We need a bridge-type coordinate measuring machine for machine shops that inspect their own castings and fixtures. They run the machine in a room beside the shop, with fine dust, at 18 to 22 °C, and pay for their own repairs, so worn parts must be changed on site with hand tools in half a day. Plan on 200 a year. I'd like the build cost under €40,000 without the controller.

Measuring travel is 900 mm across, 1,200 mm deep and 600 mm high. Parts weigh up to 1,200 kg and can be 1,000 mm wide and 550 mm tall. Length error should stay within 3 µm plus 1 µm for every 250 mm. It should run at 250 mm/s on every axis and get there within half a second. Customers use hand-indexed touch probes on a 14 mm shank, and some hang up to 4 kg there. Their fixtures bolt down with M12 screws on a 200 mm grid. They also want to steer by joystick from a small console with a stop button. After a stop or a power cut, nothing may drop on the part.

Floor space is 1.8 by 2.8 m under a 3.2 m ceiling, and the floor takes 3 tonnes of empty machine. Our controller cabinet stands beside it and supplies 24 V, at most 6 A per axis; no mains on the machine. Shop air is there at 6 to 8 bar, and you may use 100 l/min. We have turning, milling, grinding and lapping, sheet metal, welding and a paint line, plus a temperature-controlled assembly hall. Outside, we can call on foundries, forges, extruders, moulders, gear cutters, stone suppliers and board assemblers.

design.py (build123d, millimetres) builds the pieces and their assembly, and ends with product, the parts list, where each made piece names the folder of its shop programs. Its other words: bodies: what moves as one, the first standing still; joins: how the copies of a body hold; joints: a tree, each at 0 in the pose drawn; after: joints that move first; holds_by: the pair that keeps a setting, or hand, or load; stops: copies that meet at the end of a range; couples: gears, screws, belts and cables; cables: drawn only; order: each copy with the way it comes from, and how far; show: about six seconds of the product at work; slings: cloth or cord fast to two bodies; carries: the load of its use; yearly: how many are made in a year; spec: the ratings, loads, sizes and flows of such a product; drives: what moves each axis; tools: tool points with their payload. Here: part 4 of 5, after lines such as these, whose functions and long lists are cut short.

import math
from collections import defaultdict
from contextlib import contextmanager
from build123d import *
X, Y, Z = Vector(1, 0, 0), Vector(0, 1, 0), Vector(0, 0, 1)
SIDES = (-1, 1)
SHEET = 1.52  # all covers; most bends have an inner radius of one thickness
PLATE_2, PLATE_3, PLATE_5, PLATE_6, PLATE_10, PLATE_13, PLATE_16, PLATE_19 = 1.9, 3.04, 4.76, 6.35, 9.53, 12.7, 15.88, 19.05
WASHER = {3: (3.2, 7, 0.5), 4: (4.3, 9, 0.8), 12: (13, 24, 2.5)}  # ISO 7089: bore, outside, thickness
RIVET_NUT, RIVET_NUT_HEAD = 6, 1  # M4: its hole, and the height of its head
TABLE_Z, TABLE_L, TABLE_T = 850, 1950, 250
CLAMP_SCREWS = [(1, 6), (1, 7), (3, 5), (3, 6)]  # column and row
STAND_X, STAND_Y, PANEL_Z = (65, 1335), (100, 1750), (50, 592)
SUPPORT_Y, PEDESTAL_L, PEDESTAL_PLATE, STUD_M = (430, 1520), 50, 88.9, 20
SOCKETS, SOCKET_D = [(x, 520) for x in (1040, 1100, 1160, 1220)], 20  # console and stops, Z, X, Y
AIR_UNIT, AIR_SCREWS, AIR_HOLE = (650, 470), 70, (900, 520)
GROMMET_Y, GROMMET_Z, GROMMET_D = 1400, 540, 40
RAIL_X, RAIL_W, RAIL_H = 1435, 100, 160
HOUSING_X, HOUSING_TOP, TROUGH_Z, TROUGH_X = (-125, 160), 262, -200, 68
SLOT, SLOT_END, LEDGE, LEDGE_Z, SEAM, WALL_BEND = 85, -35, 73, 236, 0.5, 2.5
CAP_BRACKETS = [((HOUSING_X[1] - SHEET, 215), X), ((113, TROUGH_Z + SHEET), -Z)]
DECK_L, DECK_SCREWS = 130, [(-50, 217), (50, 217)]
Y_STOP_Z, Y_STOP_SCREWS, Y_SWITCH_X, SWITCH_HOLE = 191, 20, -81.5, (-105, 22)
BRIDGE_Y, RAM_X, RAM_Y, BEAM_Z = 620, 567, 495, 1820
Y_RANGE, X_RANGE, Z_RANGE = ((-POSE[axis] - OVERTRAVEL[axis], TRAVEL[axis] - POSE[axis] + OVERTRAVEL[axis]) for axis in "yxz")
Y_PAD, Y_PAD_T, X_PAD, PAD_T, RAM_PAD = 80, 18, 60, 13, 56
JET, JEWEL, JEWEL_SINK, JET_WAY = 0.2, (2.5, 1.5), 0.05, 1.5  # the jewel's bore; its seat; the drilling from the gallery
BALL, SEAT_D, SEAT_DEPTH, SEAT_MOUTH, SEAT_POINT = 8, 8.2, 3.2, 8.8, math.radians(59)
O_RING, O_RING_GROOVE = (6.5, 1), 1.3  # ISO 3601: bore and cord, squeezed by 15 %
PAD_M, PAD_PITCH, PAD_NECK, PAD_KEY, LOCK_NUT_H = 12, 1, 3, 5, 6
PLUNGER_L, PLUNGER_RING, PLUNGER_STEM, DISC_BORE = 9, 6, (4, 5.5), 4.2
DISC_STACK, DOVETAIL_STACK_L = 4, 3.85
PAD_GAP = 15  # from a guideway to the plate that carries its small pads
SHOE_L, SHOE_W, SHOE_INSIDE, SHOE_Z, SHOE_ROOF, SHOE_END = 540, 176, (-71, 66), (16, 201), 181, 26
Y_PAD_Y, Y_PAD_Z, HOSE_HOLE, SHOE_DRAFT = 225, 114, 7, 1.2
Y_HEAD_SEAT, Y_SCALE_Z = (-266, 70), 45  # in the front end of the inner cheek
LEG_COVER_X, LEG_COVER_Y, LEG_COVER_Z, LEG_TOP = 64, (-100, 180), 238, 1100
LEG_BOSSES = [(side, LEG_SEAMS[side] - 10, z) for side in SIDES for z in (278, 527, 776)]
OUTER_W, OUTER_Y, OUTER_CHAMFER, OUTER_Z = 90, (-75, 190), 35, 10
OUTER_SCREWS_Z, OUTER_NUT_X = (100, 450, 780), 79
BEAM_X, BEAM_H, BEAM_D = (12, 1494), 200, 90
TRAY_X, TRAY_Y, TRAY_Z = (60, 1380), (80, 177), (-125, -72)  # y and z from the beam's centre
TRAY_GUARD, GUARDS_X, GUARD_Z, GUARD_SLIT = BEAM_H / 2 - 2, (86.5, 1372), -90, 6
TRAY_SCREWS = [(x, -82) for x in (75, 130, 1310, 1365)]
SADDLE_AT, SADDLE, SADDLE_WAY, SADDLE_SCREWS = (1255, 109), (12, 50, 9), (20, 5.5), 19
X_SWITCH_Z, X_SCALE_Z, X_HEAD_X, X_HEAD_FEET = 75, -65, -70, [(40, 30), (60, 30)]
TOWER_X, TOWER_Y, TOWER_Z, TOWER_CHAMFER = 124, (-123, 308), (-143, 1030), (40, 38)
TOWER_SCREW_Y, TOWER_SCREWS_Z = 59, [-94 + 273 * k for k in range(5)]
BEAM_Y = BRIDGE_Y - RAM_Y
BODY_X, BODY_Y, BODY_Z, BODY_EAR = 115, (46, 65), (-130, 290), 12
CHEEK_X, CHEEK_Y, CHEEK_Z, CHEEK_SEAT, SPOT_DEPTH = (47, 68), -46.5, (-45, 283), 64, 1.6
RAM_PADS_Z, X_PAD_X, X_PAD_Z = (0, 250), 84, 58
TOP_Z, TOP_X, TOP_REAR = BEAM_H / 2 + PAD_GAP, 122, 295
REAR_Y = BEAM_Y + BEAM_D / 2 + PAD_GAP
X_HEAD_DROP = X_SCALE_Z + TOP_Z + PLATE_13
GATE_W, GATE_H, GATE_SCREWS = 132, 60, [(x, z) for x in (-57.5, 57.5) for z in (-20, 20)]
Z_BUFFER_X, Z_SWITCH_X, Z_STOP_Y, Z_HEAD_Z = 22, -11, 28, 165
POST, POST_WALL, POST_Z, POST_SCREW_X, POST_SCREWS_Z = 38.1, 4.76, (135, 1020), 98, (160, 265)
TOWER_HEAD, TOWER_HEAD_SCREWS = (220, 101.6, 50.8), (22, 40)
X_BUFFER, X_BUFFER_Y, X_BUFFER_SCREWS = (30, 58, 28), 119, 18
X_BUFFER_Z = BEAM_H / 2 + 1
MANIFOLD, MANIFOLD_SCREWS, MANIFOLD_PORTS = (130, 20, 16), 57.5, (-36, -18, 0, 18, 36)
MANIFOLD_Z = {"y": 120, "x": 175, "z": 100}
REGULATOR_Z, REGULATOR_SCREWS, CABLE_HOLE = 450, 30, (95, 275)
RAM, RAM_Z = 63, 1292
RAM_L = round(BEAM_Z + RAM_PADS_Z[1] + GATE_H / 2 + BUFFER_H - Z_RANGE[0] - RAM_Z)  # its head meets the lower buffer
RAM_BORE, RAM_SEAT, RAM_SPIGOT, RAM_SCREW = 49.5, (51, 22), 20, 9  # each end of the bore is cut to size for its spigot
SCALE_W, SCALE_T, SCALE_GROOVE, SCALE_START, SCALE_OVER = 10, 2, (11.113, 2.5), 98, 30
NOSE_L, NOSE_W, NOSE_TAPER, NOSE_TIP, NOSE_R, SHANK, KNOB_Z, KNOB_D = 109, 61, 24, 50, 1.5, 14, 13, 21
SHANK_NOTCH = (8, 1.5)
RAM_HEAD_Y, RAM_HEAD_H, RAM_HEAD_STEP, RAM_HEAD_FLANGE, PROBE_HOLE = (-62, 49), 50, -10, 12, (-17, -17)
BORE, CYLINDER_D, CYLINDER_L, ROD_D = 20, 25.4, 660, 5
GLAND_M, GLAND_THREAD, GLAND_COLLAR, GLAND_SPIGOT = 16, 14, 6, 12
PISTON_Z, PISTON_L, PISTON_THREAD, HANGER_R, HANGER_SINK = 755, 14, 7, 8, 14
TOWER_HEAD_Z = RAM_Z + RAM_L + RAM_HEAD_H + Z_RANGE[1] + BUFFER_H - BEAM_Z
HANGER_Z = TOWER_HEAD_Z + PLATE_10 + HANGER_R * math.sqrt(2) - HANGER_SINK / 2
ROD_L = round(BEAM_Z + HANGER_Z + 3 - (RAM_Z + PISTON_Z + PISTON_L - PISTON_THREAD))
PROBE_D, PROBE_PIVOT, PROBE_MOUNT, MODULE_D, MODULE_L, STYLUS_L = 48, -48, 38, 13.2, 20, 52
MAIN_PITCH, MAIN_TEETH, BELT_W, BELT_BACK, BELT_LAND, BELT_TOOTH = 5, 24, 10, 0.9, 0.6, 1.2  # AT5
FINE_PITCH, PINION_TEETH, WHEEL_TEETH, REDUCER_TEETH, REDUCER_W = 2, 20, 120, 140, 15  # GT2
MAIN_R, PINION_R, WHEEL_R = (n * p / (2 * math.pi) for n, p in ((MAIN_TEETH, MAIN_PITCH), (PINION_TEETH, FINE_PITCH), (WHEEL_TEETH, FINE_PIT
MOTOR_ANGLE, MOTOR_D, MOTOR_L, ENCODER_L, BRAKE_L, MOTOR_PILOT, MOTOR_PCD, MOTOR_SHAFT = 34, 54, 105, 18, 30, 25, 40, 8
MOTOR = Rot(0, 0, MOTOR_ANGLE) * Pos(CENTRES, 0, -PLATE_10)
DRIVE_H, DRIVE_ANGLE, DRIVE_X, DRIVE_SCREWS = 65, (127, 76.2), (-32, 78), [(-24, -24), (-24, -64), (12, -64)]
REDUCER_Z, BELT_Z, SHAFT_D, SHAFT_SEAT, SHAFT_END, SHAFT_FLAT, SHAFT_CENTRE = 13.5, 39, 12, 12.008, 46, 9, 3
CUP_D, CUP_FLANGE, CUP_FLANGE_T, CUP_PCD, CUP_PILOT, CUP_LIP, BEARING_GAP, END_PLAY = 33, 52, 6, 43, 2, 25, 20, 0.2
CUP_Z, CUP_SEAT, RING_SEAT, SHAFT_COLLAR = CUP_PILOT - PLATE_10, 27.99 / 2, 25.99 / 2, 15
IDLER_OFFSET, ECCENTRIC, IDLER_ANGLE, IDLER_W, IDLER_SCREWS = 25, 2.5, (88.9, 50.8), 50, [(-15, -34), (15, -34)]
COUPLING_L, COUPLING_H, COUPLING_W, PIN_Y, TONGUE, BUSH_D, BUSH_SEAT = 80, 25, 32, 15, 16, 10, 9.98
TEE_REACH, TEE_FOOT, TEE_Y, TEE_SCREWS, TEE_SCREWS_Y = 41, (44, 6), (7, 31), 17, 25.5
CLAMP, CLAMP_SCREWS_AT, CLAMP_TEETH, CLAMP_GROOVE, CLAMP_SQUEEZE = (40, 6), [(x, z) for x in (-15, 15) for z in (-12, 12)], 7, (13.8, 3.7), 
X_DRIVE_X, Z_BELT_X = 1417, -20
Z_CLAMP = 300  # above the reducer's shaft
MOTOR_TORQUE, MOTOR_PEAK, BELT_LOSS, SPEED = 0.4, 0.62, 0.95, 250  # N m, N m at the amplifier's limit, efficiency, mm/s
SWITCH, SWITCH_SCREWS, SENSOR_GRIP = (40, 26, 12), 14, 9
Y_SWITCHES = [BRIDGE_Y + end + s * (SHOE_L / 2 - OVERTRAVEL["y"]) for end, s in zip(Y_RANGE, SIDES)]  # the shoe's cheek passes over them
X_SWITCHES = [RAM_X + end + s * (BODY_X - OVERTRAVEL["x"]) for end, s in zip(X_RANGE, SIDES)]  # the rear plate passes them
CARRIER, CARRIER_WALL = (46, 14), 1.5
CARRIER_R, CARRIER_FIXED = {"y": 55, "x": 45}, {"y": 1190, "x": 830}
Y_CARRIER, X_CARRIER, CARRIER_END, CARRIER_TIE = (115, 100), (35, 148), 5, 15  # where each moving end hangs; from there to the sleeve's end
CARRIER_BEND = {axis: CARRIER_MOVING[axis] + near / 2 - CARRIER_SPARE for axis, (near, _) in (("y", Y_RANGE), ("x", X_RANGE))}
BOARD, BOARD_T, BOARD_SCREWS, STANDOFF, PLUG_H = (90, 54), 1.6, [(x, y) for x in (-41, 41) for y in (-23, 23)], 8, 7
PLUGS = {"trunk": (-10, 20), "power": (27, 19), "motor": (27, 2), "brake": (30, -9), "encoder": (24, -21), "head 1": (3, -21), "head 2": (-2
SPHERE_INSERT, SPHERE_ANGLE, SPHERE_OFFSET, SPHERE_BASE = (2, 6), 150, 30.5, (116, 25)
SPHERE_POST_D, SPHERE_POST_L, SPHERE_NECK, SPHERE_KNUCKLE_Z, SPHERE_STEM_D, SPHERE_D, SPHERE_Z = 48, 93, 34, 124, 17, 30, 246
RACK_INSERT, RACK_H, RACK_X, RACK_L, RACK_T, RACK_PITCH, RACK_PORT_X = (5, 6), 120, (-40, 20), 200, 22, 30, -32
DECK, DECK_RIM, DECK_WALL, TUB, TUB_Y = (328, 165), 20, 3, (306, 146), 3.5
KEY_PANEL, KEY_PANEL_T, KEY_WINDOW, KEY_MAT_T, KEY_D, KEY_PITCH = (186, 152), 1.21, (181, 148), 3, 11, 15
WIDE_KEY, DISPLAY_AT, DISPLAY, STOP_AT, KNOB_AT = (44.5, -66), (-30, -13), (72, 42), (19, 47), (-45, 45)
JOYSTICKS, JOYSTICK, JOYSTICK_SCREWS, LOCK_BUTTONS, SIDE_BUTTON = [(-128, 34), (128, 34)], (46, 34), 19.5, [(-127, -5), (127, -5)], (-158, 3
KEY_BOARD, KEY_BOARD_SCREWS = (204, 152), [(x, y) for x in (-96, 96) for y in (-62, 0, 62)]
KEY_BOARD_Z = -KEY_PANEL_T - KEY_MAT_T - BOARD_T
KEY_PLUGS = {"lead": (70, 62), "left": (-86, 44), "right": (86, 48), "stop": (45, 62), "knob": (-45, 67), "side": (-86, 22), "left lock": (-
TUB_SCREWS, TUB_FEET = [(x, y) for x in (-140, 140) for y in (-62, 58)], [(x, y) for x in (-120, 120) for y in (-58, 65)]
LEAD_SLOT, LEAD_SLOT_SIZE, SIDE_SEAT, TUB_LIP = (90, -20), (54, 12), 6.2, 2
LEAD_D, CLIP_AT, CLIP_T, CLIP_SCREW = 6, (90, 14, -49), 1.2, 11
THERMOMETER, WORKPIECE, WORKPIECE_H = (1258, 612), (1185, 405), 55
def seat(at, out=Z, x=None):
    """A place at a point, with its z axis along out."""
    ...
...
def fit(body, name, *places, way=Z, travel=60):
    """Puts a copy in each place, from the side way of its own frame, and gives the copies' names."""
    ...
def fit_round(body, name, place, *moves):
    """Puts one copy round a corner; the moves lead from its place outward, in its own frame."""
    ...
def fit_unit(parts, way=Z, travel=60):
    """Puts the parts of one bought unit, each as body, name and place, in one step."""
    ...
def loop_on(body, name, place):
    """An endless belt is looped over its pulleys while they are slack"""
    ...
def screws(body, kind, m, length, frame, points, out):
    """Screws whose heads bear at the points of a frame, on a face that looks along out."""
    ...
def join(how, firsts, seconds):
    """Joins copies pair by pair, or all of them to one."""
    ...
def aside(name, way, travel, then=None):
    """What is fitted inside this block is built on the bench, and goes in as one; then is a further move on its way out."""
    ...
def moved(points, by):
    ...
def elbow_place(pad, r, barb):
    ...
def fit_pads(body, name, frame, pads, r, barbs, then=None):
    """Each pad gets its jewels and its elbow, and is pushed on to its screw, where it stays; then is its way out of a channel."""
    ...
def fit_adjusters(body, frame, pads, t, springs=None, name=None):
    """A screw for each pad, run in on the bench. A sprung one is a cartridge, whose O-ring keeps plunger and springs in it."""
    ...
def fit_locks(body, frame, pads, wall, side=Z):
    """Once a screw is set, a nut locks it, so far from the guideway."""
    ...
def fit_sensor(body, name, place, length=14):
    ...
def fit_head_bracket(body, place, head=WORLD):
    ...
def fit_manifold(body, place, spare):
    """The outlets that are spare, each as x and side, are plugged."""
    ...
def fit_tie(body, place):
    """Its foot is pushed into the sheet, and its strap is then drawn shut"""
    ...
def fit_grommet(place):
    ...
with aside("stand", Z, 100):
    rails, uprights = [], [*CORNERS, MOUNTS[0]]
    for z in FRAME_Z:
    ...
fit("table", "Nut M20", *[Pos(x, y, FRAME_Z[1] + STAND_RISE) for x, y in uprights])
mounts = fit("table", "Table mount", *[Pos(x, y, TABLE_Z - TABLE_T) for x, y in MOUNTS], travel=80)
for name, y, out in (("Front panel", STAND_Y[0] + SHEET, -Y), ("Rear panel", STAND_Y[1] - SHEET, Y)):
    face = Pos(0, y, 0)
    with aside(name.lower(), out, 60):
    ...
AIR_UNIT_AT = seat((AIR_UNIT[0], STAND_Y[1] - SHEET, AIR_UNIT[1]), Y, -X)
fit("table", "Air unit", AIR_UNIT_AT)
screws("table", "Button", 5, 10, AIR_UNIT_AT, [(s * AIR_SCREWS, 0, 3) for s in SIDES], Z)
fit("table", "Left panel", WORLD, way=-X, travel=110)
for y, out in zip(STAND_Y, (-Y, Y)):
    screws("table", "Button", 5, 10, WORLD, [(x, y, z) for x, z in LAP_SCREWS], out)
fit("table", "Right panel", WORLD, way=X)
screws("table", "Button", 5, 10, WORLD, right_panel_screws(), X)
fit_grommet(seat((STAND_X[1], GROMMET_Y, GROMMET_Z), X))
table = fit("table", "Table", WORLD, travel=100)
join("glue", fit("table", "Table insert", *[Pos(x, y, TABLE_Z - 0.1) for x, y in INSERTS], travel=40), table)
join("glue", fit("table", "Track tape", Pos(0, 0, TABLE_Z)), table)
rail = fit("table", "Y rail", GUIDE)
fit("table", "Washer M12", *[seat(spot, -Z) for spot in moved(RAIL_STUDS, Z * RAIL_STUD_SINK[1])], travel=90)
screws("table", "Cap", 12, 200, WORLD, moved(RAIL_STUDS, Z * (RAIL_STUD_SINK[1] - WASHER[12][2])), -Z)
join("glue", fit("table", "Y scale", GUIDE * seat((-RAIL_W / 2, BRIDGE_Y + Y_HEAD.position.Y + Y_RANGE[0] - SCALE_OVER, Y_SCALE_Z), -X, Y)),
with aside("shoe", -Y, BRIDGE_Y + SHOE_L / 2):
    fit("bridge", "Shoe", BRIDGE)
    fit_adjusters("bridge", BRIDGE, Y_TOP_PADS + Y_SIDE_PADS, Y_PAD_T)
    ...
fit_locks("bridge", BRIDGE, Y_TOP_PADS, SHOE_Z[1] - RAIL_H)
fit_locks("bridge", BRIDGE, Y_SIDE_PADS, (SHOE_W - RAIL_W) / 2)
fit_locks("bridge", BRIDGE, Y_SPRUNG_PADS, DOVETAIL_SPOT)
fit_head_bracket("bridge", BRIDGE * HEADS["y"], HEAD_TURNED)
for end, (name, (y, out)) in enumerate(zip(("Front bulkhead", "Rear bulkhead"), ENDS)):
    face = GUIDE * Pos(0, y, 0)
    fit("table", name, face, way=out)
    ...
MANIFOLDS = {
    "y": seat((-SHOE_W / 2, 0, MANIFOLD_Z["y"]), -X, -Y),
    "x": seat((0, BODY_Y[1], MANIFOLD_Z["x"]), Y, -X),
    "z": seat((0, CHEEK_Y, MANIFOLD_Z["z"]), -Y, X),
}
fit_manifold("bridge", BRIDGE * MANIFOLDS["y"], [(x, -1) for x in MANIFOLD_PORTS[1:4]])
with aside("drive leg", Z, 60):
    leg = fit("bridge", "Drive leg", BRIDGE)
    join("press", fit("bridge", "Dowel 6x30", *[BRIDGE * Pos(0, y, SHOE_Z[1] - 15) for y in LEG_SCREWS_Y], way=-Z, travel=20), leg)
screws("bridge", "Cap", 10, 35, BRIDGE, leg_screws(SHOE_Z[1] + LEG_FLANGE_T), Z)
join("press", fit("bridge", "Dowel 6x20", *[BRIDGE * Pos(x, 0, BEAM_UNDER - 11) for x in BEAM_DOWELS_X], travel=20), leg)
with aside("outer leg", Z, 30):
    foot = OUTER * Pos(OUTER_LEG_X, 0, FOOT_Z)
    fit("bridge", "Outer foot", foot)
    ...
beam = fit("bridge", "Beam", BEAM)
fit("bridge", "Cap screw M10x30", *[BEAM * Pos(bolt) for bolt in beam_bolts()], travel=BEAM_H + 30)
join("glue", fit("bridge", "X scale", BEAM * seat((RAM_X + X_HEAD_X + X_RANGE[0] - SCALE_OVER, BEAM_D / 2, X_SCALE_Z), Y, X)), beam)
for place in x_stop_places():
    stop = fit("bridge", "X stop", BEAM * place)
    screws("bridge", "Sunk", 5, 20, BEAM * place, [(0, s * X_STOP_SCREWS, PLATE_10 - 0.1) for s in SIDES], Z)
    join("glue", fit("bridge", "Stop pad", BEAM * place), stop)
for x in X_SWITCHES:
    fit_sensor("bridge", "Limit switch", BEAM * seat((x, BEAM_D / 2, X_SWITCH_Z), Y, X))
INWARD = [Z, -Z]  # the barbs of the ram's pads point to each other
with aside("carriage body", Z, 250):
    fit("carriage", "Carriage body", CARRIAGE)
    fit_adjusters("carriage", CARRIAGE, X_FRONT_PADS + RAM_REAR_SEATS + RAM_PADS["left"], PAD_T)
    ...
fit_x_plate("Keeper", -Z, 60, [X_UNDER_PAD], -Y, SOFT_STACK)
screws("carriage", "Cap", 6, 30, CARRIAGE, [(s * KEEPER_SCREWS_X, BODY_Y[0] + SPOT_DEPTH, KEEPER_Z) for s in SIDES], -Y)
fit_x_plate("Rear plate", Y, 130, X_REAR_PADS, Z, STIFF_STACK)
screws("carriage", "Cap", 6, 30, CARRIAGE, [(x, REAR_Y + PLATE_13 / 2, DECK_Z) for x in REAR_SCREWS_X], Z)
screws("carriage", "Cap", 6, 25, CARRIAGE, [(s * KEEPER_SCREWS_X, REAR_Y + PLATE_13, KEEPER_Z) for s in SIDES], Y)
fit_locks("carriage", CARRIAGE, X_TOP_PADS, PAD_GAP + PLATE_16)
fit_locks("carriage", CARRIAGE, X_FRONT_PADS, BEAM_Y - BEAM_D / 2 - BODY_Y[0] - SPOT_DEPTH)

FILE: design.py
fit_locks("carriage", CARRIAGE, [*X_REAR_PADS, X_UNDER_PAD], PAD_GAP + PLATE_13)
with aside("x read head", -Z, 90):
    fit("carriage", "X head bracket", CARRIAGE * HEADS["x"])
    fit_sensor("carriage", "Read head", CARRIAGE * HEADS["x"], 12)
screws("carriage", "Cap", 4, 10, CARRIAGE * HEADS["x"], [(x, -X_HEAD_DROP - PLATE_3, z) for x, z in X_HEAD_FEET], -Y)
fit_manifold("carriage", CARRIAGE * MANIFOLDS["x"], [(0, 1)])
for s in SIDES:
    fit("carriage", "X buffer", CARRIAGE * seat((s * TOP_X, X_BUFFER_Y, X_BUFFER_Z), Z, X * s), way=X)
    screws("carriage", "Cap", 5, 20, CARRIAGE, x_buffer_screws(s * (TOP_X + 10)), X * s)

# ---- Ram, with its counterbalance inside
RAM_TOP = QUILL * Pos(0, 0, RAM_L)
with aside("ram", -Y, 120):
    ram = fit("ram", "Ram", QUILL)
    join("glue", fit("ram", "Z scale", QUILL * seat((SCALE_GROOVE[1] - RAM / 2, 0, SCALE_START + SCALE_W / 2), -X, Z)), ram)
    fit("ram", "Ram nose", PROBE, way=-Z)
    with aside("counterbalance", Z, CYLINDER_L + 40):
        fit("carriage", "Feed tube", QUILL * Pos(0, 0, PISTON_Z + PISTON_L - PISTON_THREAD))
        fit("carriage", "Piston", QUILL * Pos(0, 0, PISTON_Z), way=-Z, travel=20)
        gland = fit("ram", "Gland", RAM_TOP * Pos(0, 0, -RAM_SPIGOT), travel=ROD_L)
        join("glue", fit("ram", "Cylinder", RAM_TOP * Pos(0, 0, -RAM_SPIGOT - GLAND_COLLAR - CYLINDER_L), way=-Z, travel=200), gland)
        fit("ram", "Ram head", RAM_TOP, travel=ROD_L)
    for spot, out in RAM_SCREWS:
        screws("ram", "Sunk", 4, 12, QUILL, [spot - out * 0.1], out)
for z, pad, barb in zip(RAM_PADS_Z, RAM_PADS["front"], INWARD):
    gate = CARRIAGE * Pos(0, CHEEK_Y, z)
    with aside(f"gate at {z}", -Y, 40):
        fit("carriage", "Ram gate", gate)
        fit_adjusters("carriage", CARRIAGE, [pad], PAD_T, SOFT_STACK)
        fit_pads("carriage", "Ram pad", CARRIAGE, [pad], RAM_PAD / 2, [barb])
        if z:
            fit("carriage", "Rubber buffer", gate * Pos(Z_BUFFER_X, -PLATE_13 / 2, GATE_H / 2), travel=20)
            fit_sensor("carriage", "Limit switch", gate * Pos(Z_SWITCH_X, -PLATE_13 / 2, GATE_H / 2))
    screws("carriage", "Cap", 6, 25, gate, [(x, -PLATE_13, h) for x, h in GATE_SCREWS], -Y)
fit_locks("carriage", CARRIAGE, RAM_REAR_SEATS[1:], BODY_Y[1] - RAM / 2)
fit_locks("carriage", CARRIAGE, RAM_PADS["left"] + RAM_PADS["right"], CHEEK_SEAT - RAM / 2)
fit_locks("carriage", CARRIAGE, RAM_PADS["front"], PAD_GAP + PLATE_13)
fit_head_bracket("carriage", CARRIAGE * HEADS["z"])
fit_manifold("carriage", CARRIAGE * MANIFOLDS["z"], [(0, s) for s in SIDES])

# ---- Tower
POST_BACK = BODY_Y[1] + POST_WALL
for name, s in zip(("Left post", "Right post"), SIDES):
    fit("carriage", name, CARRIAGE, way=X * s)
screws("carriage", "Cap", 6, 20, CARRIAGE, [(s * POST_SCREW_X, POST_BACK, z) for s in SIDES for z in POST_SCREWS_Z], Y)
fit("carriage", "Lock nut M5", CARRIAGE * seat((0, 0, TOWER_HEAD_Z - 0.04), -Z), way=-Z, travel=30)  # keeps the hanger down while the air is off
with aside("tower head", Z, 80):
    fit("carriage", "Tower head", CARRIAGE)
    fit("carriage", "Rubber buffer", CARRIAGE * seat((Z_BUFFER_X, Z_STOP_Y, TOWER_HEAD_Z), -Z), travel=20)
    fit_sensor("carriage", "Limit switch", CARRIAGE * seat((Z_SWITCH_X, Z_STOP_Y, TOWER_HEAD_Z), -Z, X))
screws("carriage", "Cap", 6, 14, CARRIAGE, [(s * POST_SCREW_X, POST_BACK, TOWER_HEAD_Z + h) for s in SIDES for h in TOWER_HEAD_SCREWS], Y)
fit("carriage", "Hanger", CARRIAGE * Pos(0, 0, HANGER_Z), travel=25)
fit("carriage", "Elbow", CARRIAGE * Pos(0, 0, HANGER_Z + 12), travel=10)
REGULATOR = seat((POST_SCREW_X, POST_BACK, REGULATOR_Z), Y, -X)
fit("carriage", "Regulator", CARRIAGE * REGULATOR)
screws("carriage", "Button", 4, 8, CARRIAGE * REGULATOR, [(0, s * REGULATOR_SCREWS, 3) for s in SIDES], Z)

# ---- Drives
AXES = {  # the body that carries it and its frame, the body that moves, the way, the belt's way to its idler, its clamped side, the clamp's distance
    "y": ("table", GUIDE, "bridge", Y, -Y, Z, DRIVES["y"].position.Y - BRIDGE_Y),
    "x": ("bridge", BEAM, "carriage", X, -X, Y, X_DRIVE_X - RAM_X),
    "z": ("carriage", CARRIAGE, "ram", Z, Z, X, Z_CLAMP),
}
JOINTS, COUPLES, MOTORS = [], [], []
for axis, (body, frame, slide, way, run, side, distance) in AXES.items():
    drive, idler, board = (frame * places[axis] for places in (DRIVES, IDLERS, BOARDS))
    shaft, rotor, roller = (f"{axis} {part}" for part in ("shaft", "rotor", "idler"))
    out, motor = drive.z_axis.direction, drive * MOTOR
    fit(body, "Standoff", *[board * Pos(x, y, 0) for x, y in BOARD_SCREWS], travel=15)
    fit(body, "Axis board", board * Pos(0, 0, STANDOFF), travel=20)
    screws(body, "Button", 3, 6, board, [(x, y, STANDOFF + BOARD_T) for x, y in BOARD_SCREWS], Z)

    with aside(f"{axis} drive", turned(drive, Y), 120):
        fit(body, "Drive bracket", drive)
        with aside(f"{axis} bearing cup", -out, 60):
            cup = fit(body, "Bearing cup", drive * Pos(0, 0, CUP_Z))
            with aside(f"{axis} shaft", out, 45):
                spindle = fit(shaft, "Drive shaft", drive)
                for z, end, travel in ((CUP_Z - 8, Z, 70), (CUP_Z - CUP_DEPTH, -Z, 15)):
                    inner, outer = fit_unit([(shaft, "6001 inner ring", drive * Pos(0, 0, z)), (body, "6001 outer ring", drive * Pos(0, 0, z))], end, travel)
                    join("press", [inner, outer], spindle + cup)
        screws(body, "Cap", 4, 14, drive, moved(CUP_SCREWS, Z * (-PLATE_10 - CUP_FLANGE_T)), -Z)
        with aside(f"{axis} motor", -out, 40):
            if axis == "z":
                unit = fit_unit([(body, "Braked motor", motor), (rotor, "Braked rotor", motor), (body, "Motor brake", motor * Pos(0, 0, -MOTOR_L - ENCODER_L))])
            else:
                unit = fit_unit([(body, "Servo motor", motor), (rotor, "Servo rotor", motor)])
            pinion = fit(rotor, "Pinion", motor * Pos(0, 0, PLATE_10 + REDUCER_Z), travel=30)
            screws(rotor, "Set", 4, 5, motor, [(MOTOR_SHAFT / 2 - 0.5 + 5, 0, PLATE_10 + REDUCER_Z + PINION_HUB_Z)], X)
        wheel = fit(shaft, "Reducer wheel", drive * Pos(0, 0, REDUCER_Z))
        fit(shaft, "Set screw M4x8", drive * seat((SHAFT_D / 2 - 1 + 8, 0, REDUCER_Z), X), travel=40)
        reducer = loop_on(body, "Reducer belt", drive * Rot(0, 0, MOTOR_ANGLE) * Pos(0, 0, REDUCER_Z))  # with the motor slid in
        fit(body, "Washer M4", *[motor * Pos(spot) for spot in moved(MOTOR_SCREWS, Z * PLATE_10)], travel=10)
        screws(body, "Button", 4, 16, motor, moved(MOTOR_SCREWS, Z * (PLATE_10 + WASHER[4][2])), Z)
        main = fit(shaft, "Main pulley", drive * Pos(0, 0, BELT_Z), travel=30)
        screws(shaft, "Set", 4, 8, drive, [(SHAFT_D / 2 - 1 + 8, 0, BELT_Z + HUB_Z)], X)
    screws(body, "Cap", 6, 18, drive, [(x, PLATE_10 - DRIVE_H, z) for x, z in DRIVE_SCREWS], Y)

    journal = idler * Rot(0, 0, -90 if axis == "x" else 0) * Pos(-ECCENTRIC, 0, 0)
    if axis != "z":
        fit(body, "Idler bracket", idler, way=Y)
        screws(body, "Cap", 6, 18, idler, [(x, PLATE_10 + ECCENTRIC - DRIVE_H, z) for x, z in IDLER_SCREWS], Y)
    with aside(f"{axis} idler", journal.z_axis.direction, 20):
        flanged = fit(roller, "Idler", journal * Pos(0, 0, IDLER_OFFSET))
        for z in (IDLER_OFFSET - 5, IDLER_OFFSET):
            inner, outer = fit_unit([(body, "6803 inner ring", journal * Pos(0, 0, z)), (roller, "6803 outer ring", journal * Pos(0, 0, z))], travel=20)
            join("press", [outer], flanged)
        fit(body, "Eccentric", journal, travel=40)
        fit(body, "Idler spacer", journal, way=-Z, travel=25)
    screws(body, "Cap", 6, 45, journal, [(ECCENTRIC, 0, IDLER_OFFSET + 13)], Z)

    belt_at = seat((drive * Pos(0, 0, BELT_Z)).position, run.cross(side), run)
    coupling = belt_at * Pos(distance, MAIN_R + BELT_BACK, 0) * Rot(0, 0 if axis == "y" else 180, 0)
    with aside(f"{axis} coupling", turned(coupling, -Z), 20):
        tee = fit(slide, "Coupling tee", coupling)
        join("press", fit(slide, "Coupling bush", coupling * seat((-TONGUE / 2, PIN_Y, 0), X), travel=20), tee)
        yoke = fit(slide, "Coupling yoke", coupling, way=-Z, travel=35)
        fit(slide, "Coupling spring", *[coupling * seat((s * TONGUE / 2, PIN_Y, 0), X * s, Y) for s in SIDES], way=X, travel=25)
        join("press", fit(slide, "Dowel 6x80", coupling * seat((-COUPLING_L / 2, PIN_Y, 0), X), travel=COUPLING_L + 5), yoke)
    screws(slide, "Cap", 5, 16, coupling, [(s * TEE_SCREWS, TEE_SCREWS_Y, TEE_REACH - TEE_FOOT[1]) for s in SIDES], -Z)
    main_belt = loop_on(body, f"{axis.upper()} belt", belt_at)
    clamp = fit_round(slide, "Belt clamp", coupling, -Y * 10, -Z * 30)
    screws(slide, "Cap", 4, 12, coupling, [(x, PLATE_6, z) for x, z in CLAMP_SCREWS_AT], Y)

    turn = xyz(side.cross(way))
    JOINTS += [
        {"name": shaft, "type": "hinge", "on": body, "moves": shaft, "at": xyz(drive.position), "axis": turn},
        {"name": rotor, "type": "hinge", "on": body, "moves": rotor, "at": xyz(motor.position), "axis": turn},
        {"name": roller, "type": "hinge", "on": body, "moves": roller, "at": xyz((journal * Pos(0, 0, IDLER_OFFSET)).position), "axis": turn},
    ]
    COUPLES += [
        {"follows": shaft, "drive": axis, "ratio": 360 / (MAIN_TEETH * MAIN_PITCH), "between": main + clamp, "belt": main_belt[0]},
        {"follows": rotor, "drive": shaft, "ratio": WHEEL_TEETH / PINION_TEETH, "between": pinion + wheel, "belt": reducer[0]},
        {"follows": roller, "drive": shaft, "between": flanged + main, "belt": main_belt[0]},
    ]
    gain = WHEEL_TEETH / PINION_TEETH * BELT_LOSS**2 / (MAIN_R / 1000)  # N for each N m of the motor
    MOTORS.append({"joint": axis, "by": unit[:2], "rated": round(MOTOR_TORQUE * gain), "peak": round(MOTOR_PEAK * gain), "speed": SPEED, "brake": axis == "z"})

# ---- Cable carriers
bracket_at = CARRIAGE * Pos(X_CARRIER[0], REAR_Y + PLATE_13, 5) * Rot(0, 0, 90)
x_bracket = fit("carriage", "X carrier bracket", bracket_at, way=X, travel=20)
screws("carriage", "Button", 5, 10, bracket_at, [(PLATE_2, s * TEE_SCREWS, 0) for s in SIDES], X)
fit("bridge", "Tray spacer", *[BEAM * seat((x, BEAM_D / 2, z), Y) for x, z in TRAY_SCREWS])
with aside("tray", -Z, 36, then=Y * 160):
    tray = fit("bridge", "Cable tray", BEAM)
    join("weld", fit("bridge", "Belt guard", *[BEAM * seat(X * x, X, Y) for x in GUARDS_X], way=Y), tray)
    fit("bridge", "Cable saddle", BEAM * Pos(*SADDLE_AT, TRAY_Z[0] + SHEET))
    screws("bridge", "Button", 4, 8, BEAM, SADDLE_HOLES, -Z)
    x_carrier = fit("bridge", "X cable carrier", BEAM * Pos(CARRIER_BEND["x"], X_CARRIER[1], TRAY_Z[0] + SHEET))
screws("bridge", "Cap", 5, 45, BEAM, [(x, TRAY_Y[0] + SHEET, z) for x, z in TRAY_SCREWS], Y)
join("glue", tray + x_bracket, x_carrier)  # the sleeves and the folded covers are held by self-adhesive hook-and-loop tape
fit_tie("bridge", BEAM * TRAY_TIE)
fit_tie("carriage", CARRIAGE * seat((X_CARRIER[0] + CARRIER_TIE, BEAM_Y + X_CARRIER[1], carrier_top("x") + PLATE_2), -Z, Y))
bracket_at = BRIDGE * Pos(SHOE_W / 2, Y_CARRIER[1], 40)
y_bracket = fit("bridge", "Y carrier bracket", bracket_at, way=X, travel=20)
screws("bridge", "Button", 5, 10, bracket_at, [(PLATE_2, s * TEE_SCREWS, 0) for s in SIDES], X)
y_carrier = fit("table", "Y cable carrier", GUIDE * Pos(Y_CARRIER[0], CARRIER_BEND["y"], TROUGH_Z + SHEET) * Rot(0, 0, 90), way=-Y)

# ---- Covers
fit("table", "Inner wall", GUIDE, travel=280)
wall = fit("table", "Outer wall", GUIDE, way=-Y, travel=TABLE_L)
join("glue", wall + y_bracket, y_carrier)
fit_tie("table", GUIDE * TROUGH_TIE)
fit_tie("bridge", BRIDGE * seat((Y_CARRIER[0], Y_CARRIER[1] + CARRIER_TIE, carrier_top("y") + PLATE_2), -Z, X))
join("crimp", fit("table", "Rivet nut M4", *[GUIDE * HATCH_AT * Pos(spot) for spot in HATCH_SCREWS], travel=15), wall)
fit("table", "Hatch", GUIDE * HATCH_AT * Pos(0, 0, RIVET_NUT_HEAD))
screws("table", "Button", 4, 12, GUIDE * HATCH_AT, moved(HATCH_SCREWS, Z * (RIVET_NUT_HEAD + SHEET)), Z)
for spot, out in wall_screws(-1) + wall_screws(1):
    screws("table", "Button", 4, 8, GUIDE, [spot], out)
fit_grommet(GUIDE * seat((CAP_BRACKETS[1][0][0], GROMMET_Y, TROUGH_Z), -Z))
leg_rear = fit("bridge", "Leg rear cover", BRIDGE, way=Y, travel=240)
with aside("leg front cover", -Y, 300):
    leg_front = fit("bridge", "Leg front cover", BRIDGE)
    join("weld", fit("bridge", "Leg lid", BRIDGE), leg_front)
for s, y, z in LEG_BOSSES:
    screws("bridge", "Button", 4, 8, BRIDGE, [(s * LEG_COVER_X, y, z)], X * s)
for end, (y, out) in enumerate(ENDS):
    deck_at = GUIDE * Pos(0, y, 0) * Rot(0, 0, 180 * end)
    deck = fit("table", "Bellows deck", deck_at)
    screws("table", "Button", 5, 10, deck_at, [(x, -SHEET, z) for x, z in DECK_SCREWS], -Y)
    start = BRIDGE_Y + LEG_COVER_Y[1] if end else y - DECK_L
    join("glue", deck + (leg_rear if end else leg_front), fit("table", "Rear bellows" if end else "Front bellows", GUIDE * Pos(0, start, LEDGE_Z)))
    with aside("rear cap" if end else "front cap", out, 280):
        edge = GUIDE * Pos(0, TABLE_L * end, 0)
        cap = fit("table", "Rear cap" if end else "Front cap", edge)
        join("weld", fit("table", "Cap lip", edge * Rot(0, 0, 180 * end), way=Y, travel=130), cap)
        for name, x, outward in (("Inner cap side", HOUSING_X[0], -1), ("Outer cap side", HOUSING_X[1] - SHEET, 1)):
            join("weld", fit("table", name, edge * seat((x + SHEET * end, 0, 0), X * -out.Y, -out), way=Z * (outward * -out.Y)), cap)
    for k, (_, side) in enumerate(CAP_BRACKETS):
        screws("table", "Button", 4, 8, GUIDE, cap_screws(end, k), side)

with aside("outer panel", X, 30, then=-Y * 300):
    panel = fit("bridge", "Outer panel", OUTER)
    join("press", fit("bridge", "Clinch nut M4", *[OUTER * seat((OUTER_NUT_X, OUTER_Y[1] - 2 * SHEET, z), -Y) for z in OUTER_SCREWS_Z], travel=10), panel)
screws("bridge", "Button", 4, 8, OUTER, [(OUTER_W, 0, z) for z in OUTER_SCREWS_Z], X)
with aside("outer cover", -X, 100):
    cover = fit("bridge", "Outer cover", OUTER)
    top = fit("bridge", "Outer lid", OUTER * Pos(0, 0, LEG_TOP - SHEET))
    join("weld", top, cover)
    join("weld", fit("bridge", "Outer lintel", OUTER * seat(X * (OUTER_W - SHEET), X, Y)), top)
screws("bridge", "Button", 4, 8, OUTER, [(OUTER_NUT_X, OUTER_Y[1], z) for z in OUTER_SCREWS_Z], Y)
with aside("tower rear cover", Y, 280):
    join("weld", fit("carriage", "Tower left cover", CARRIAGE), fit("carriage", "Tower right cover", CARRIAGE, way=X))
with aside("tower front cover", -Y, 450):
    cover = fit("carriage", "Tower front cover", CARRIAGE)
    join("weld", fit("carriage", "Tower lid", CARRIAGE * Pos(0, 0, TOWER_Z[1] - SHEET)) + fit("carriage", "Tower floor", CARRIAGE * Pos(0, 0, TOWER_Z[0]), way=-Z), cover)
for s in SIDES:
    screws("carriage", "Button", 4, 8, CARRIAGE, [(s * TOWER_X, TOWER_SCREW_Y, z) for z in TOWER_SCREWS_Z], X * s)

# ---- Probe, reference sphere and module rack
fit_unit([("ram", "Probe head", PROBE), ("ram", "Probe lamp", PROBE * seat((0, 3 - PROBE_D / 2, -15), -Y)), ("swivel", "Probe swivel", PROBE), ("knuckle", "Probe knuckle", PROBE)], -Z, 40)
fit("ram", "Clamp knob", PROBE * seat((0, SHANK_NOTCH[1] - SHANK / 2, KNOB_Z), -Y), travel=30)
MODULE_AT = PROBE * Pos(0, 0, PROBE_PIVOT - PROBE_MOUNT)
join("magnet", fit("knuckle", "Probe module", MODULE_AT, way=-Z, travel=15), ["Probe knuckle-1"])
fit("knuckle", "Stylus", MODULE_AT * Pos(0, 0, -MODULE_L), way=-Z, travel=10)

base_at = Pos(*insert_at(*SPHERE_INSERT)) * Rot(0, 0, SPHERE_ANGLE) * Pos(SPHERE_OFFSET, 0, 0)
SPHERE_AT = base_at * Pos(SPHERE_OFFSET, 0, SPHERE_Z)
with aside("reference sphere", Z, 30):
    fit("table", "Sphere base", base_at)
    fit("table", "Sphere post", base_at * Pos(SPHERE_OFFSET, 0, SPHERE_BASE[1]))
    screws("table", "Cap", 8, 30, base_at, [(SPHERE_OFFSET, 0, 9)], -Z)
    stem = fit("table", "Sphere stem", SPHERE_AT * Pos(0, 0, -SPHERE_STEM_L))
    join("glue", fit("table", "Reference sphere", SPHERE_AT), stem)
screws("table", "Cap", 12, 30, base_at, [(-SPHERE_OFFSET, 0, SPHERE_BASE[1] - 13)], Z)
fit("table", "Clamp screw", *[Pos(*insert_at(*spot)) for spot in CLAMP_SCREWS], travel=30)
rack_at = Pos(*insert_at(*RACK_INSERT)) * Pos(0, 0, RACK_H)
fit("table", "Rack post", Pos(*insert_at(*RACK_INSERT)), travel=30)
rack = fit_unit([("table", "Module rack", rack_at), *[("table", "Rack lid", rack_at * Pos(0, y, RACK_T)) for y in RACK_PORTS]])[:1]
screws("table", "Cap", 5, 20, rack_at, [(0, 0, RACK_T - 12)], Z)
parked = [rack_at * Pos(RACK_PORT_X, y, RACK_T - 4) for y in RACK_PORTS[2:]]
join("magnet", fit("table", "Probe module", *parked, way=-X, travel=30), rack)
fit("table", "Short stylus", *[place * Pos(0, 0, -MODULE_L) for place in parked[1::2]], way=-Z, travel=10)

with aside("console", Z, 30):
    top = fit("table", "Console top", DECK_AT)
    join("press", fit("table", "Insert M3", *[DECK_AT * seat((x, y, KEY_BOARD_Z + BOARD_T), -Z) for x, y in KEY_BOARD_SCREWS], travel=10), top)  # knurled, and melted in
    join("glue", fit("table", "Key panel", DECK_AT * Pos(0, 0, -KEY_PANEL_T)), top)
    for x, y in JOYSTICKS:
        fit_unit([("table", name, DECK_AT * Pos(x, y, 0)) for name in ("Joystick", "Joystick grip")], travel=35)
    screws("table", "Button", 3, 8, DECK_AT, joystick_screws(-DECK_WALL), -Z)
    fit("table", "Lock button", *[DECK_AT * Pos(x, y, 0) for x, y in LOCK_BUTTONS], travel=25)
    fit("table", "Ring nut M7", *[DECK_AT * seat((x, y, -DECK_WALL), -Z) for x, y in LOCK_BUTTONS], travel=25)
    fit_unit([("table", name, DECK_AT * Pos(*STOP_AT, 0)) for name in ("Stop collar", "Stop button")], travel=35)
    fit("table", "Ring nut M16", DECK_AT * seat((*STOP_AT, -KEY_PANEL_T), -Z), travel=35)
    pot = fit("table", "Speed potentiometer", DECK_AT * Pos(*KNOB_AT, -KEY_PANEL_T), way=-Z, travel=25)
    fit("table", "Ring nut M7", DECK_AT * Pos(*KNOB_AT, 0), travel=25)
    join("press", fit("table", "Speed knob", DECK_AT * Pos(*KNOB_AT, 0.3), travel=25), pot)  # on the shaft's knurl
    fit("table", "Key mat", DECK_AT * Pos(0, 0, KEY_BOARD_Z + BOARD_T), way=-Z, travel=40)
    with aside("key board", turned(DECK_AT, -Z), 40):
        board = fit("table", "Key board", DECK_AT * Pos(0, 0, KEY_BOARD_Z))
        join("glue", fit("table", "Display", DECK_AT * Pos(*DISPLAY_AT, KEY_BOARD_Z + BOARD_T)), board)  # taped down, and its pins soldered
    fit("table", "Washer M3", *[DECK_AT * seat((x, y, KEY_BOARD_Z), -Z) for x, y in KEY_BOARD_SCREWS], travel=10)
    screws("table", "Button", 3, 5, DECK_AT, [(x, y, KEY_BOARD_Z - WASHER[3][2]) for x, y in KEY_BOARD_SCREWS], -Z)
    with aside("console tub", turned(DECK_AT, -Z), 60):
        tub = fit("table", "Console tub", DECK_AT)
        join("glue", fit("table", "Console base", TUB_AT * Pos(0, 0, DECK_WALL), way=turned(DECK_ON_TUB, Z)), tub)
        join("glue", fit("table", "Lead grommet", TUB_AT * Pos(*LEAD_SLOT, 0), travel=10), tub)
        fit("table", "Lead clip", DECK_AT * Pos(CLIP_AT))
        fit("table", "Washer M3", DECK_AT * Pos(CLIP_AT) * Pos(CLIP_SCREW, 0, 2 * CLIP_T))
        fit("table", "Tapping screw 2.9x13", DECK_AT * Pos(CLIP_AT) * Pos(CLIP_SCREW, 0, 2 * CLIP_T + WASHER[3][2]))
        fit("table", "Side button", TUB_AT * seat(SIDE_BUTTON, -X), travel=35)
        fit("table", "Ring nut M16", TUB_AT * seat(Vector(SIDE_BUTTON) + X * SIDE_SEAT, X), travel=25)
        feet = fit("table", "Console foot", *[TUB_AT * Pos(x, y, 0) for x, y in TUB_FEET], way=-Z, travel=10)
        join("glue", feet, tub)
    fit("table", "Tapping screw 2.9x13", *[DECK_AT * seat(spot, -Z) for spot in tub_screws(-DECK_RIM - DECK_WALL)], travel=65)
join("rests", feet, table)
desk = Pos(*THERMOMETER, TABLE_Z)
join("rests", fit_unit([("table", "Thermometer", desk), ("table", "Thermometer display", desk * Rot(math.degrees(math.atan2(95, 40)), 0, 0))])[:1], table)
join("rests", fit("table", "Workpiece", Pos(*WORKPIECE, TABLE_Z)), table)


# ---------------------------------------------------------------- Cables and hoses

# Between the carriers they are tied to the shoe, the leg and the posts every 200 mm


def route(body, frame, corners, r):
    """A cable's points on one body: straight runs between the corners, joined by bends of radius r."""
    corners = spots(frame, corners)
    runs = [b - a for a, b in zip(corners, corners[1:])]
    ways = [run.normalized() for run in runs]
    points = [(corners[0], ways[0])]
    for k, corner in enumerate(corners[1:-1]):
        reach = r * math.tan(math.radians(ways[k].get_angle(ways[k + 1])) / 2)
        reach = min(reach, *(runs[j].length * (0.98 if j in (0, len(runs) - 1) else 0.495) for j in (k, k + 1)))
        points += [(corner - ways[k] * reach, ways[k]), (corner + ways[k + 1] * reach, ways[k + 1])]
    return [[body, xyz(point), xyz(way)] for point, way in (*points, (corners[-1], ways[-1]))]


CABLES = []


def cable(d, finish, *legs):
    """Each leg is a body, a frame and the corners in that frame."""
    CABLES.append({"d": d, "finish": finish, "through": [point for body, frame, corners, *r in legs for point in route(body, frame, corners, *(r or [3.3 * d]))]})


def to_plug(axis, name, lift=45):
    """The last two corners of a lead that comes down on a plug of an axis board."""
    return spots(BOARDS[axis], [(*PLUGS[name], lift), (*PLUGS[name], STANDOFF + BOARD_T + PLUG_H)])


def out_of_stand(start, dy, dz):
    """From the rear panel, through both grommets, into the housing's trough."""
    x, lane, trough = start[0], STAND_X[1] - 48 + dy + 2 * dz, RAIL_X + CAP_BRACKETS[1][0][0] - dz
    return [start, (x, 1650 + 2 * dy, start[2]), (lane, 1650 + 2 * dy, GROMMET_Z + dz), (lane, GROMMET_Y + dy, GROMMET_Z + dz), (trough, GROMMET_Y + dy, GROMMET_Z + dz), (trough, GROMMET_Y + dy, TABLE_Z + TROUGH_Z + 40)]


def through_carrier(axis, lane):
    """The lower run with half the bend, and the rest, in the frame of the guideway."""
    r, bend = CARRIER_R[axis], CARRIER_BEND[axis]
    high = carrier_top(axis) - CARRIER[1] / 2
    at = (lambda s, z: (lane, s, z)) if axis == "y" else (lambda s, z: (s, lane, z))
    fixed, moving, frame = ("table", "bridge", GUIDE) if axis == "y" else ("bridge", "carriage", BEAM)
    return (
        (fixed, frame, [at(CARRIER_FIXED[axis] - 5, high - 2 * r), at(bend - r, high - 2 * r), at(bend - r, high - r + 1)], r),
        (moving, frame, [at(bend, high), at(bend + 50, high)]),
    )


def into_y_carrier(start, dy, dz, lane):
    x, floor = RAIL_X + lane, TABLE_Z + TROUGH_Z + SHEET + CARRIER[1] / 2
    return ("table", WORLD, [*out_of_stand(start, dy, dz), (x, GROMMET_Y - 100, floor + 30), (x, CARRIER_FIXED["y"] + 50, floor), (x, CARRIER_FIXED["y"], floor)]), *through_carrier("y", lane)


def up_the_shoe(lane, y):
    high = carrier_top("y") - CARRIER[1] / 2
    return [(lane, Y_CARRIER[1] + 20, high), (lane, y, high), (lane, y, -20), (108, y, 60), (108, y, 226)]


TRAY_FLOOR = BEAM_Z + TRAY_Z[0] + SHEET + CARRIER[1] / 2 - TABLE_Z  # the cables' centres, over the table
X_CARRIER_TOP = carrier_top("x") - CARRIER[1] / 2
SOCKET_BACKS = [(x, STAND_Y[1] - SHEET - 18, z) for x, z in SOCKETS]
ON_BRIDGE = lambda points: spots(BRIDGE.inverse() * BEAM, points)
BEHIND_LOOP = 25  # the carriage's leads pass under the probe lead's loop and climb behind it
BLACK, GREY, BLUE = "black rubber", "grey plastic", "blue plastic"

# The three trunk cables
cable(8, BLACK, ("table", WORLD, [*out_of_stand(SOCKET_BACKS[3], 5, -5), *spots(GUIDE, [(118, 1800, -140), (118, 2030, -140), (-55, 2030, -60), (-55, 2090, 20), (-55, 2090, 90), *to_plug("y", "trunk")[1:]])]))
cable(8, BLACK, *into_y_carrier(SOCKET_BACKS[2], -5, -5, 127), ("bridge", BRIDGE, [*up_the_shoe(127, 169), (40, 169, 226), (40, 169, 720), (-12, 169, 800), (-12, 169, 920), (-12, 115, 920), *ON_BRIDGE(to_plug("x", "trunk"))]))
cable(
    8,
    BLACK,
    *into_y_carrier(SOCKET_BACKS[1], -5, 5, 115),
    ("bridge", BRIDGE, [*up_the_shoe(115, 149), (40, 149, 226), (40, 149, TRAY_FLOOR), (CARRIER_FIXED["x"] - RAIL_X, 149, TRAY_FLOOR)]),
    *through_carrier("x", 149),
    ("carriage", CARRIAGE, [(55, 274, X_CARRIER_TOP), (92, 274, X_CARRIER_TOP), (92, 270, 185), *to_plug("z", "trunk", 54)]),
)

# Motors, encoders and the brake
for axis, (body, frame, *_) in AXES.items():
    for name, d, r, z in (("motor", 5, MOTOR_D / 2, 15 - MOTOR_L), ("encoder", 4, MOTOR_D / 2 - 5, -MOTOR_L - 9), ("brake", 3, MOTOR_D / 2 - 1, -MOTOR_L - ENCODER_L - 15)):
        if name != "brake" or axis == "z":
            x, y, _ = MOTOR.position
            cable(d, GREY, (body, frame, [*spots(DRIVES[axis], [(x, y - r, z - PLATE_10), (x, 45 - DRIVE_H, z - PLATE_10)]), *to_plug(axis, name)]))

# Read heads: each goes to the board on the body that carries it
cable(4, GREY, ("bridge", BRIDGE, [(-59, Y_HEAD.position.Y + 20, Y_SCALE_Z), (-59, 100, Y_SCALE_Z), (-59, 100, 8), (-112, 100, 8), (-112, 100, 226), (-75, 148, 226), (-40, 148, 226), (-40, 148, 700), (-25, 157, 780), (-25, 157, 885), (-25, 110, 885), *ON_BRIDGE(to_plug("x", "head 1"))]))
cable(4, GREY, ("carriage", CARRIAGE, [(X_HEAD_X + 20, REAR_Y - 6, X_SCALE_Z), (103, REAR_Y - 6, X_SCALE_Z), (103, CABLE_HOLE[1], X_SCALE_Z), (103, CABLE_HOLE[1], 172), *to_plug("z", "head 1", 41)]))
cable(4, GREY, ("carriage", CARRIAGE, [(-40, 0, Z_HEAD_Z + 20), (-40, 0, 207), (-42, -70, 207), (-78, -70, 207), (-78, BEHIND_LOOP, 207), (-78, BEHIND_LOOP, 325), (-78, 219, 325), *to_plug("z", "head 2")[1:]]))

# Limit switches
for end, (y, s) in enumerate(zip(Y_SWITCHES, SIDES)):
    lane, (x, z) = 2.5 * s - 117.5, (SWITCH_HOLE[0] + 2 * s, SWITCH_HOLE[1])
    cable(3, GREY, ("table", GUIDE, [(Y_SWITCH_X - SWITCH[1] / 2, y, 6), (lane, y, 6), (lane, y + 25, 1.5), (lane, 1890, 1.5), (x, 1915, z), (x, 1995 + 5 * end, z), *to_plug("y", f"limit {end + 1}", 50 + 5 * end)]))
(left, right), z = X_SWITCHES, X_SWITCH_Z
cable(3, GREY, ("bridge", BEAM, [(left - 20, 51, z), (150, 51, z), (150, 51, -60), (150, 104, -60), (150, 104, -121), (1290, 104, -121), (1335, 95, -121), (1355, 95, -95), (1400, 95, -95), *to_plug("x", "limit 1", 50)]))
cable(3, GREY, ("bridge", BEAM, [(right + 17, 51, z - 13), (right + 17, 51, -55), (right + 17, 103, -55), (right + 17, 103, -95), (1400, 103, -95), *to_plug("x", "limit 2", 58)]))
cable(3, GREY, ("carriage", CARRIAGE, [(Z_SWITCH_X - 20, -53, 287), (-43, -53, 287), (-43, 10, 287), (-72, 40, 315), (-72, 110, 315), *to_plug("z", "limit 1", 180)]))
cable(3, GREY, ("carriage", CARRIAGE, [(Z_SWITCH_X - 20, Z_STOP_Y, TOWER_HEAD_Z - 6), (-70, Z_STOP_Y, TOWER_HEAD_Z - 6), (-70, Z_STOP_Y, 900), (-70, 80, 850), (-70, 80, 340), *to_plug("z", "limit 2", 200)]))

# The probe's lead climbs through the ram and hangs in a loop from the tower head
px, py = PROBE_HOLE
cable(
    3,
    GREY,
    ("ram", QUILL, [(0, 0, 30 - NOSE_L), (0, 0, 60), (px, py, 160), (px, py, RAM_L + 45), (-55, py, RAM_L + 45), (-55, py, RAM_L + 20)], 15),
    ("carriage", CARRIAGE, [(-55, py, 400), (-55, py, 370), (-100, py, 370), (-100, py, 930), (-62, py, 930), (-62, 85, 930), (-62, 85, 350), *to_plug("z", "probe", 215)], 20),
)

# The console's lead, its inner wiring, and the pressure switch
under = lambda name, drop: spots(DECK_AT, [(*KEY_PLUGS[name], KEY_BOARD_Z - drop)])[0]
slot = spots(TUB_AT, [(*LEAD_SLOT, 0)])[0]
clip = Vector(CLIP_AT) + Z * (LEAD_D / 2 + CLIP_T)
cable(LEAD_D, "#e8a817 rubber", ("table", WORLD, [under("lead", PLUG_H), *spots(DECK_AT, [(*KEY_PLUGS["lead"], clip.Z), clip + Y * 18, clip + Y * 5])], 18), ("table", WORLD, [*spots(DECK_AT, [clip - Y * 5, clip - Y * 12]), slot + (0, -18, -3.6), (1104, 72, 853.4), (1066, 8, 854.5), (1052, -16, 853), (1012, -15, 780), (1005, -15, 700), (1052, -15, 350), (1040, -15, 185), (1037, 45, 50), (1000, 90, 3), (970, 200, 3), (SOCKETS[0][0], 1650, 3), (SOCKETS[0][0], 1650, SOCKETS[0][1]), SOCKET_BACKS[0]], 60))
for name, (x, y, z) in (("left", (*JOYSTICKS[0], -26)), ("right", (*JOYSTICKS[1], -26)), ("stop", (*STOP_AT, -28)), ("knob", (*KNOB_AT, -KEY_PANEL_T - 10))):
    cable(3, GREY, ("table", DECK_AT, [(x, y, z), (x, y, -42), (*KEY_PLUGS[name], -42), (*KEY_PLUGS[name], KEY_BOARD_Z - PLUG_H)]))
for (x, y), name in zip(LOCK_BUTTONS, ("left lock", "right lock")):
    cable(2, GREY, ("table", DECK_AT, [(x, y, -18), (x, y, -32), (*KEY_PLUGS[name], -32), (*KEY_PLUGS[name], KEY_BOARD_Z - PLUG_H)]))
cable(2, GREY, ("table", WORLD, [*spots(TUB_AT, moved([SIDE_BUTTON], X * 24) + moved([SIDE_BUTTON], X * 36 - Z * 10)), under("side", 40), under("side", PLUG_H)]))
hole = Vector(AIR_HOLE[0], STAND_Y[1], AIR_HOLE[1])
cable(4, GREY, ("table", WORLD, [*spots(AIR_UNIT_AT, [(-112, 15, 25), (-150, 15, 25)]), hole + (-40, 45, 8), hole + (0, 45, 8), hole + (0, -60, 8), Vector(SOCKET_BACKS[0]) + (0, -40, 6), Vector(SOCKET_BACKS[0]) + (0, 0, 6)]))

# Air: from the air unit to the Y, X and Z distributors in turn, and last to the counterbalance
feed = lambda axis, s, out=0: spots(MANIFOLDS[axis], [(s * (MANIFOLD[0] / 2 + out), 0, MANIFOLD[2] / 2)])[0]
port = lambda axis, x, s, out=0: spots(MANIFOLDS[axis], [(x, s * (MANIFOLD[1] / 2 + 3 + out), MANIFOLD[2] / 2)])[0]
barb = lambda pad, r, way, out=0: spots(elbow_place(pad, r, way), [(9 + out, 0, 5)])[0]
cable(
    6,
    BLUE,
    ("table", WORLD, [*spots(AIR_UNIT_AT, [(-131, -40, 25), (-190, -40, 25)]), hole + (0, 50, -60), hole + (0, 50, -6), hole + (0, -10, -6)]),
    *into_y_carrier(tuple(hole + (0, -20, -6)), 5, 5, 103),
    ("bridge", BRIDGE, [*up_the_shoe(103, 195)[:-1], (108, 195, 212), (-96, 195, 212), (-96, 195, MANIFOLD_Z["y"]), feed("y", -1)]),
)
cable(
    6,
    BLUE,
    ("bridge", BRIDGE, [feed("y", 1), feed("y", 1, 45), (-96, -110, 224), (-80, -40, 224), (-80, 169, 224), (-40, 169, 226), (-40, 169, 760), (-35, 161, TRAY_FLOOR), (CARRIER_FIXED["x"] - RAIL_X, 161, TRAY_FLOOR)]),
    *through_carrier("x", 161),
    ("carriage", CARRIAGE, [(55, 286, X_CARRIER_TOP), (92, 286, X_CARRIER_TOP), (92, 280, 40), (92, 280, 160), (86, 200, MANIFOLD_Z["x"]), feed("x", -1, 20), feed("x", -1)]),
)
cable(6, BLUE, ("carriage", CARRIAGE, [feed("x", 1), feed("x", 1, 20), (-85, 82, 240), (-66, 82, 305), (-66, 40, 305), (-90, BEHIND_LOOP + 10, 260), (-90, BEHIND_LOOP + 10, 180), feed("z", -1, 25), feed("z", -1)]))
cable(6, BLUE, ("carriage", CARRIAGE, [feed("z", 1), feed("z", 1, 25), (90, -54.5, 310), (72, 0, 310), (72, 88, 310), (POST_SCREW_X, 88, 370), (POST_SCREW_X, 88, REGULATOR_Z - 20)]))
cable(4, BLUE, ("carriage", CARRIAGE, [(POST_SCREW_X, 88, REGULATOR_Z + 20), (POST_SCREW_X, 88, 520), (72, 80, 600), (72, 80, 930), (72, -55, 930), (72, -55, HANGER_Z + 17), (72, 0, HANGER_Z + 17), (9, 0, HANGER_Z + 17)]))


def hose(body, frame, *corners):
    cable(4, BLUE, (body, frame, corners))


for k, s in enumerate(SIDES):
    r = Y_PAD / 2
    hose("bridge", BRIDGE, barb(Y_SIDE_PADS[k], r, -X), barb(Y_SIDE_PADS[k], r, -X, 41), port("y", -36 * s, 1, 26), port("y", -36 * s, 1))
    hose("bridge", BRIDGE, barb(Y_TOP_PADS[k], r, Z), barb(Y_TOP_PADS[k], r, Z, 42), (-75, s * Y_PAD_Y, 216), port("y", -18 * s, 1, 83), port("y", -18 * s, 1))
    hose("bridge", BRIDGE, barb(Y_SPRUNG_PADS[k], r, X), barb(Y_SPRUNG_PADS[k], r, X, 61), (101, s * 250, 216), (-106, s * 250, 216), (-106, s * 250, 85), port("y", -36 * s, -1, 22), port("y", -36 * s, -1))
    r = X_PAD / 2
    low, high = X_FRONT_PADS[2 * k : 2 * k + 2]
    hose("carriage", CARRIAGE, barb(high, r, Z), barb(high, r, Z, 12), port("x", -36 * s, -1, 55), port("x", -36 * s, -1))
    hose("carriage", CARRIAGE, barb(low, r, Z), barb(low, r, Z, 30), port("x", -18 * s, -1, 120), port("x", -18 * s, -1))
    hose("carriage", CARRIAGE, barb(X_TOP_PADS[k], r, Z), barb(X_TOP_PADS[k], r, Z, 98), port("x", -36 * s, 1, 24), port("x", -36 * s, 1))
    hose("carriage", CARRIAGE, barb(X_REAR_PADS[k], r, Z), barb(X_REAR_PADS[k], r, Z, 20), (*REAR_HOSES[k], 85), (*REAR_HOSES[k], 228), (s * 66, X_HOSE_Y, 228), port("x", -18 * s, 1, 40), port("x", -18 * s, 1))
    r, way, z = RAM_PAD / 2, INWARD[k], RAM_PADS_Z[k] - 52 * s
    for face, x, corners in (("front", 18, []), ("left", -36, []), ("right", 36, [(39, -45, z)]), ("rear", -18, [(-40, 20, z), (-40, -50, z)])):
        pad = RAM_PADS[face][k]
        hose("carriage", CARRIAGE, barb(pad, r, way), barb(pad, r, way, 43 if corners else 28), *corners, port("z", x, s, 20), port("z", x, s))
hose("carriage", CARRIAGE, barb(X_UNDER_PAD, X_PAD / 2, -Y), (35, X_HOSE_Y, -106), (35, X_HOSE_Y, -85), (16, X_HOSE_Y, -50), (16, X_HOSE_Y, 10), (0, X_HOSE_Y, 45), port("x", 0, -1))
cable(
    4,
    BLUE,
    ("bridge", BRIDGE, [port("y", 0, 1), port("y", 0, 1, 96), (-88, 156, 229), (-42, 156, 229), (-42, 156, 760), (-42, 148, TRAY_FLOOR - 4), (-90, 148, TRAY_FLOOR - 4), (-150, 113, TRAY_FLOOR - 4), (-220, 113, TRAY_FLOOR - 4)]),
    ("bridge", OUTER, [(TRAY_X[0] + 20, 113, TRAY_FLOOR - 4), (40, 113, TRAY_FLOOR - 4), (40, 113, 140), barb(FOOT_PAD, Y_PAD / 2, Z, 45), barb(FOOT_PAD, Y_PAD / 2, Z)]),
)

def placed(name, piece):
    return [place * piece for place in AT[name]]


if __name__ == "__main__":
    assembly = Compound(
        children=[
            *placed("Stand rail", make_stand_rail()),  # Stand rail
            *placed("Stand cross rail", make_stand_cross_rail()),  # Stand cross rail
            *placed("Rail cap", make_rail_cap()),  # Rail cap
            *placed("Stand post", make_stand_post()),  # Stand post
            *placed("Pedestal", make_pedestal()),  # Pedestal
            *placed("Pedestal plate", make_pedestal_plate()),  # Pedestal plate
            *placed("Nut M20", make_ring_nut(STUD_M, 30, 18)),  # Nut M20
            *placed("Levelling foot", make_levelling_foot()),  # Levelling foot
            *placed("Table mount", make_table_mount()),  # Table mount
            *placed("Front panel", make_front_panel()),  # Front panel
            *placed("Clinch nut M5", clinch_nut(5)),  # Clinch nut M5
            *placed("Rear panel", make_rear_panel()),  # Rear panel
            *placed("Socket", make_socket()),  # Socket
            *placed("Socket nut", make_ring_nut(SOCKET_D, 24, 3)),  # Socket nut
            *placed("Grommet", make_grommet()),  # Grommet
            *placed("Air unit", make_air_unit()),  # Air unit
            *placed("Left panel", make_left_panel()),  # Left panel
            *placed("Right panel", make_right_panel()),  # Right panel
            *placed("Table", make_table()),  # Table
            *placed("Table insert", make_table_insert()),  # Table insert
            *placed("Track tape", make_tape()),  # Track tape
            *placed("Y rail", make_y_rail()),  # Y rail
            *placed("Y scale", make_scale(Y_RANGE[1] - Y_RANGE[0] + 2 * SCALE_OVER)),  # Y scale
            *placed("Front bulkhead", make_front_bulkhead()),  # Front bulkhead
            *placed("Y stop", make_y_stop()),  # Y stop
            *placed("Rubber buffer", make_buffer()),  # Rubber buffer
            *placed("Limit switch", make_limit_switch()),  # Limit switch
            *placed("Cap bracket", make_cap_bracket()),  # Cap bracket
            *placed("Rear bulkhead", make_rear_bulkhead()),  # Rear bulkhead
            *placed("Y pad", make_y_pad()),  # Y pad
            *placed("Jewel", ring(JET, JEWEL[0] - 0.05, JEWEL[1])),  # Jewel
            *placed("Elbow", make_elbow()),  # Elbow
            *placed("Shoe", make_shoe()),  # Shoe
            *placed("Head bracket", make_head_bracket()),  # Head bracket
            *placed("X head bracket", make_x_head_bracket()),  # X head bracket
            *placed("Read head", make_read_head()),  # Read head
            *placed("Dowel 6x30", dowel(30)),  # Dowel 6x30
            *placed("Ball screw", make_ball_screw()),  # Ball screw
            *placed("Lock nut M12x1", make_ring_nut(PAD_M, 18, LOCK_NUT_H)),  # Lock nut M12x1
            *placed("Foot screw", make_foot_screw()),  # Foot screw
            *placed("Plunger", make_plunger()),  # Plunger
            *placed("O-ring", o_ring(*O_RING)),  # O-ring
            *placed("Disc spring stack", ring(DISC_BORE, BALL, DISC_STACK)),  # Disc spring stack
            *placed("Nested disc spring stack", ring(DISC_BORE, BALL, DISC_STACK)),  # Nested disc spring stack
            *placed("Dovetail disc spring stack", ring(DISC_BORE, BALL, DOVETAIL_STACK_L)),  # Dovetail disc spring stack
            *placed("Preload screw", make_preload_screw()),  # Preload screw
            *placed("Long preload screw", make_long_preload_screw()),  # Long preload screw
            *placed("Manifold", make_manifold()),  # Manifold
            *placed("Blanking plug", make_blanking_plug()),  # Blanking plug
            *placed("Drive leg", make_drive_leg()),  # Drive leg
            *placed("Dowel 6x20", dowel(20)),  # Dowel 6x20
            *placed("Outer foot", make_outer_foot()),  # Outer foot
            *placed("Outer leg", make_outer_leg()),  # Outer leg
            *placed("Beam", make_beam()),  # Beam
            *placed("X scale", make_scale(X_RANGE[1] - X_RANGE[0] + 2 * SCALE_OVER)),  # X scale
            *placed("X stop", make_x_stop()),  # X stop
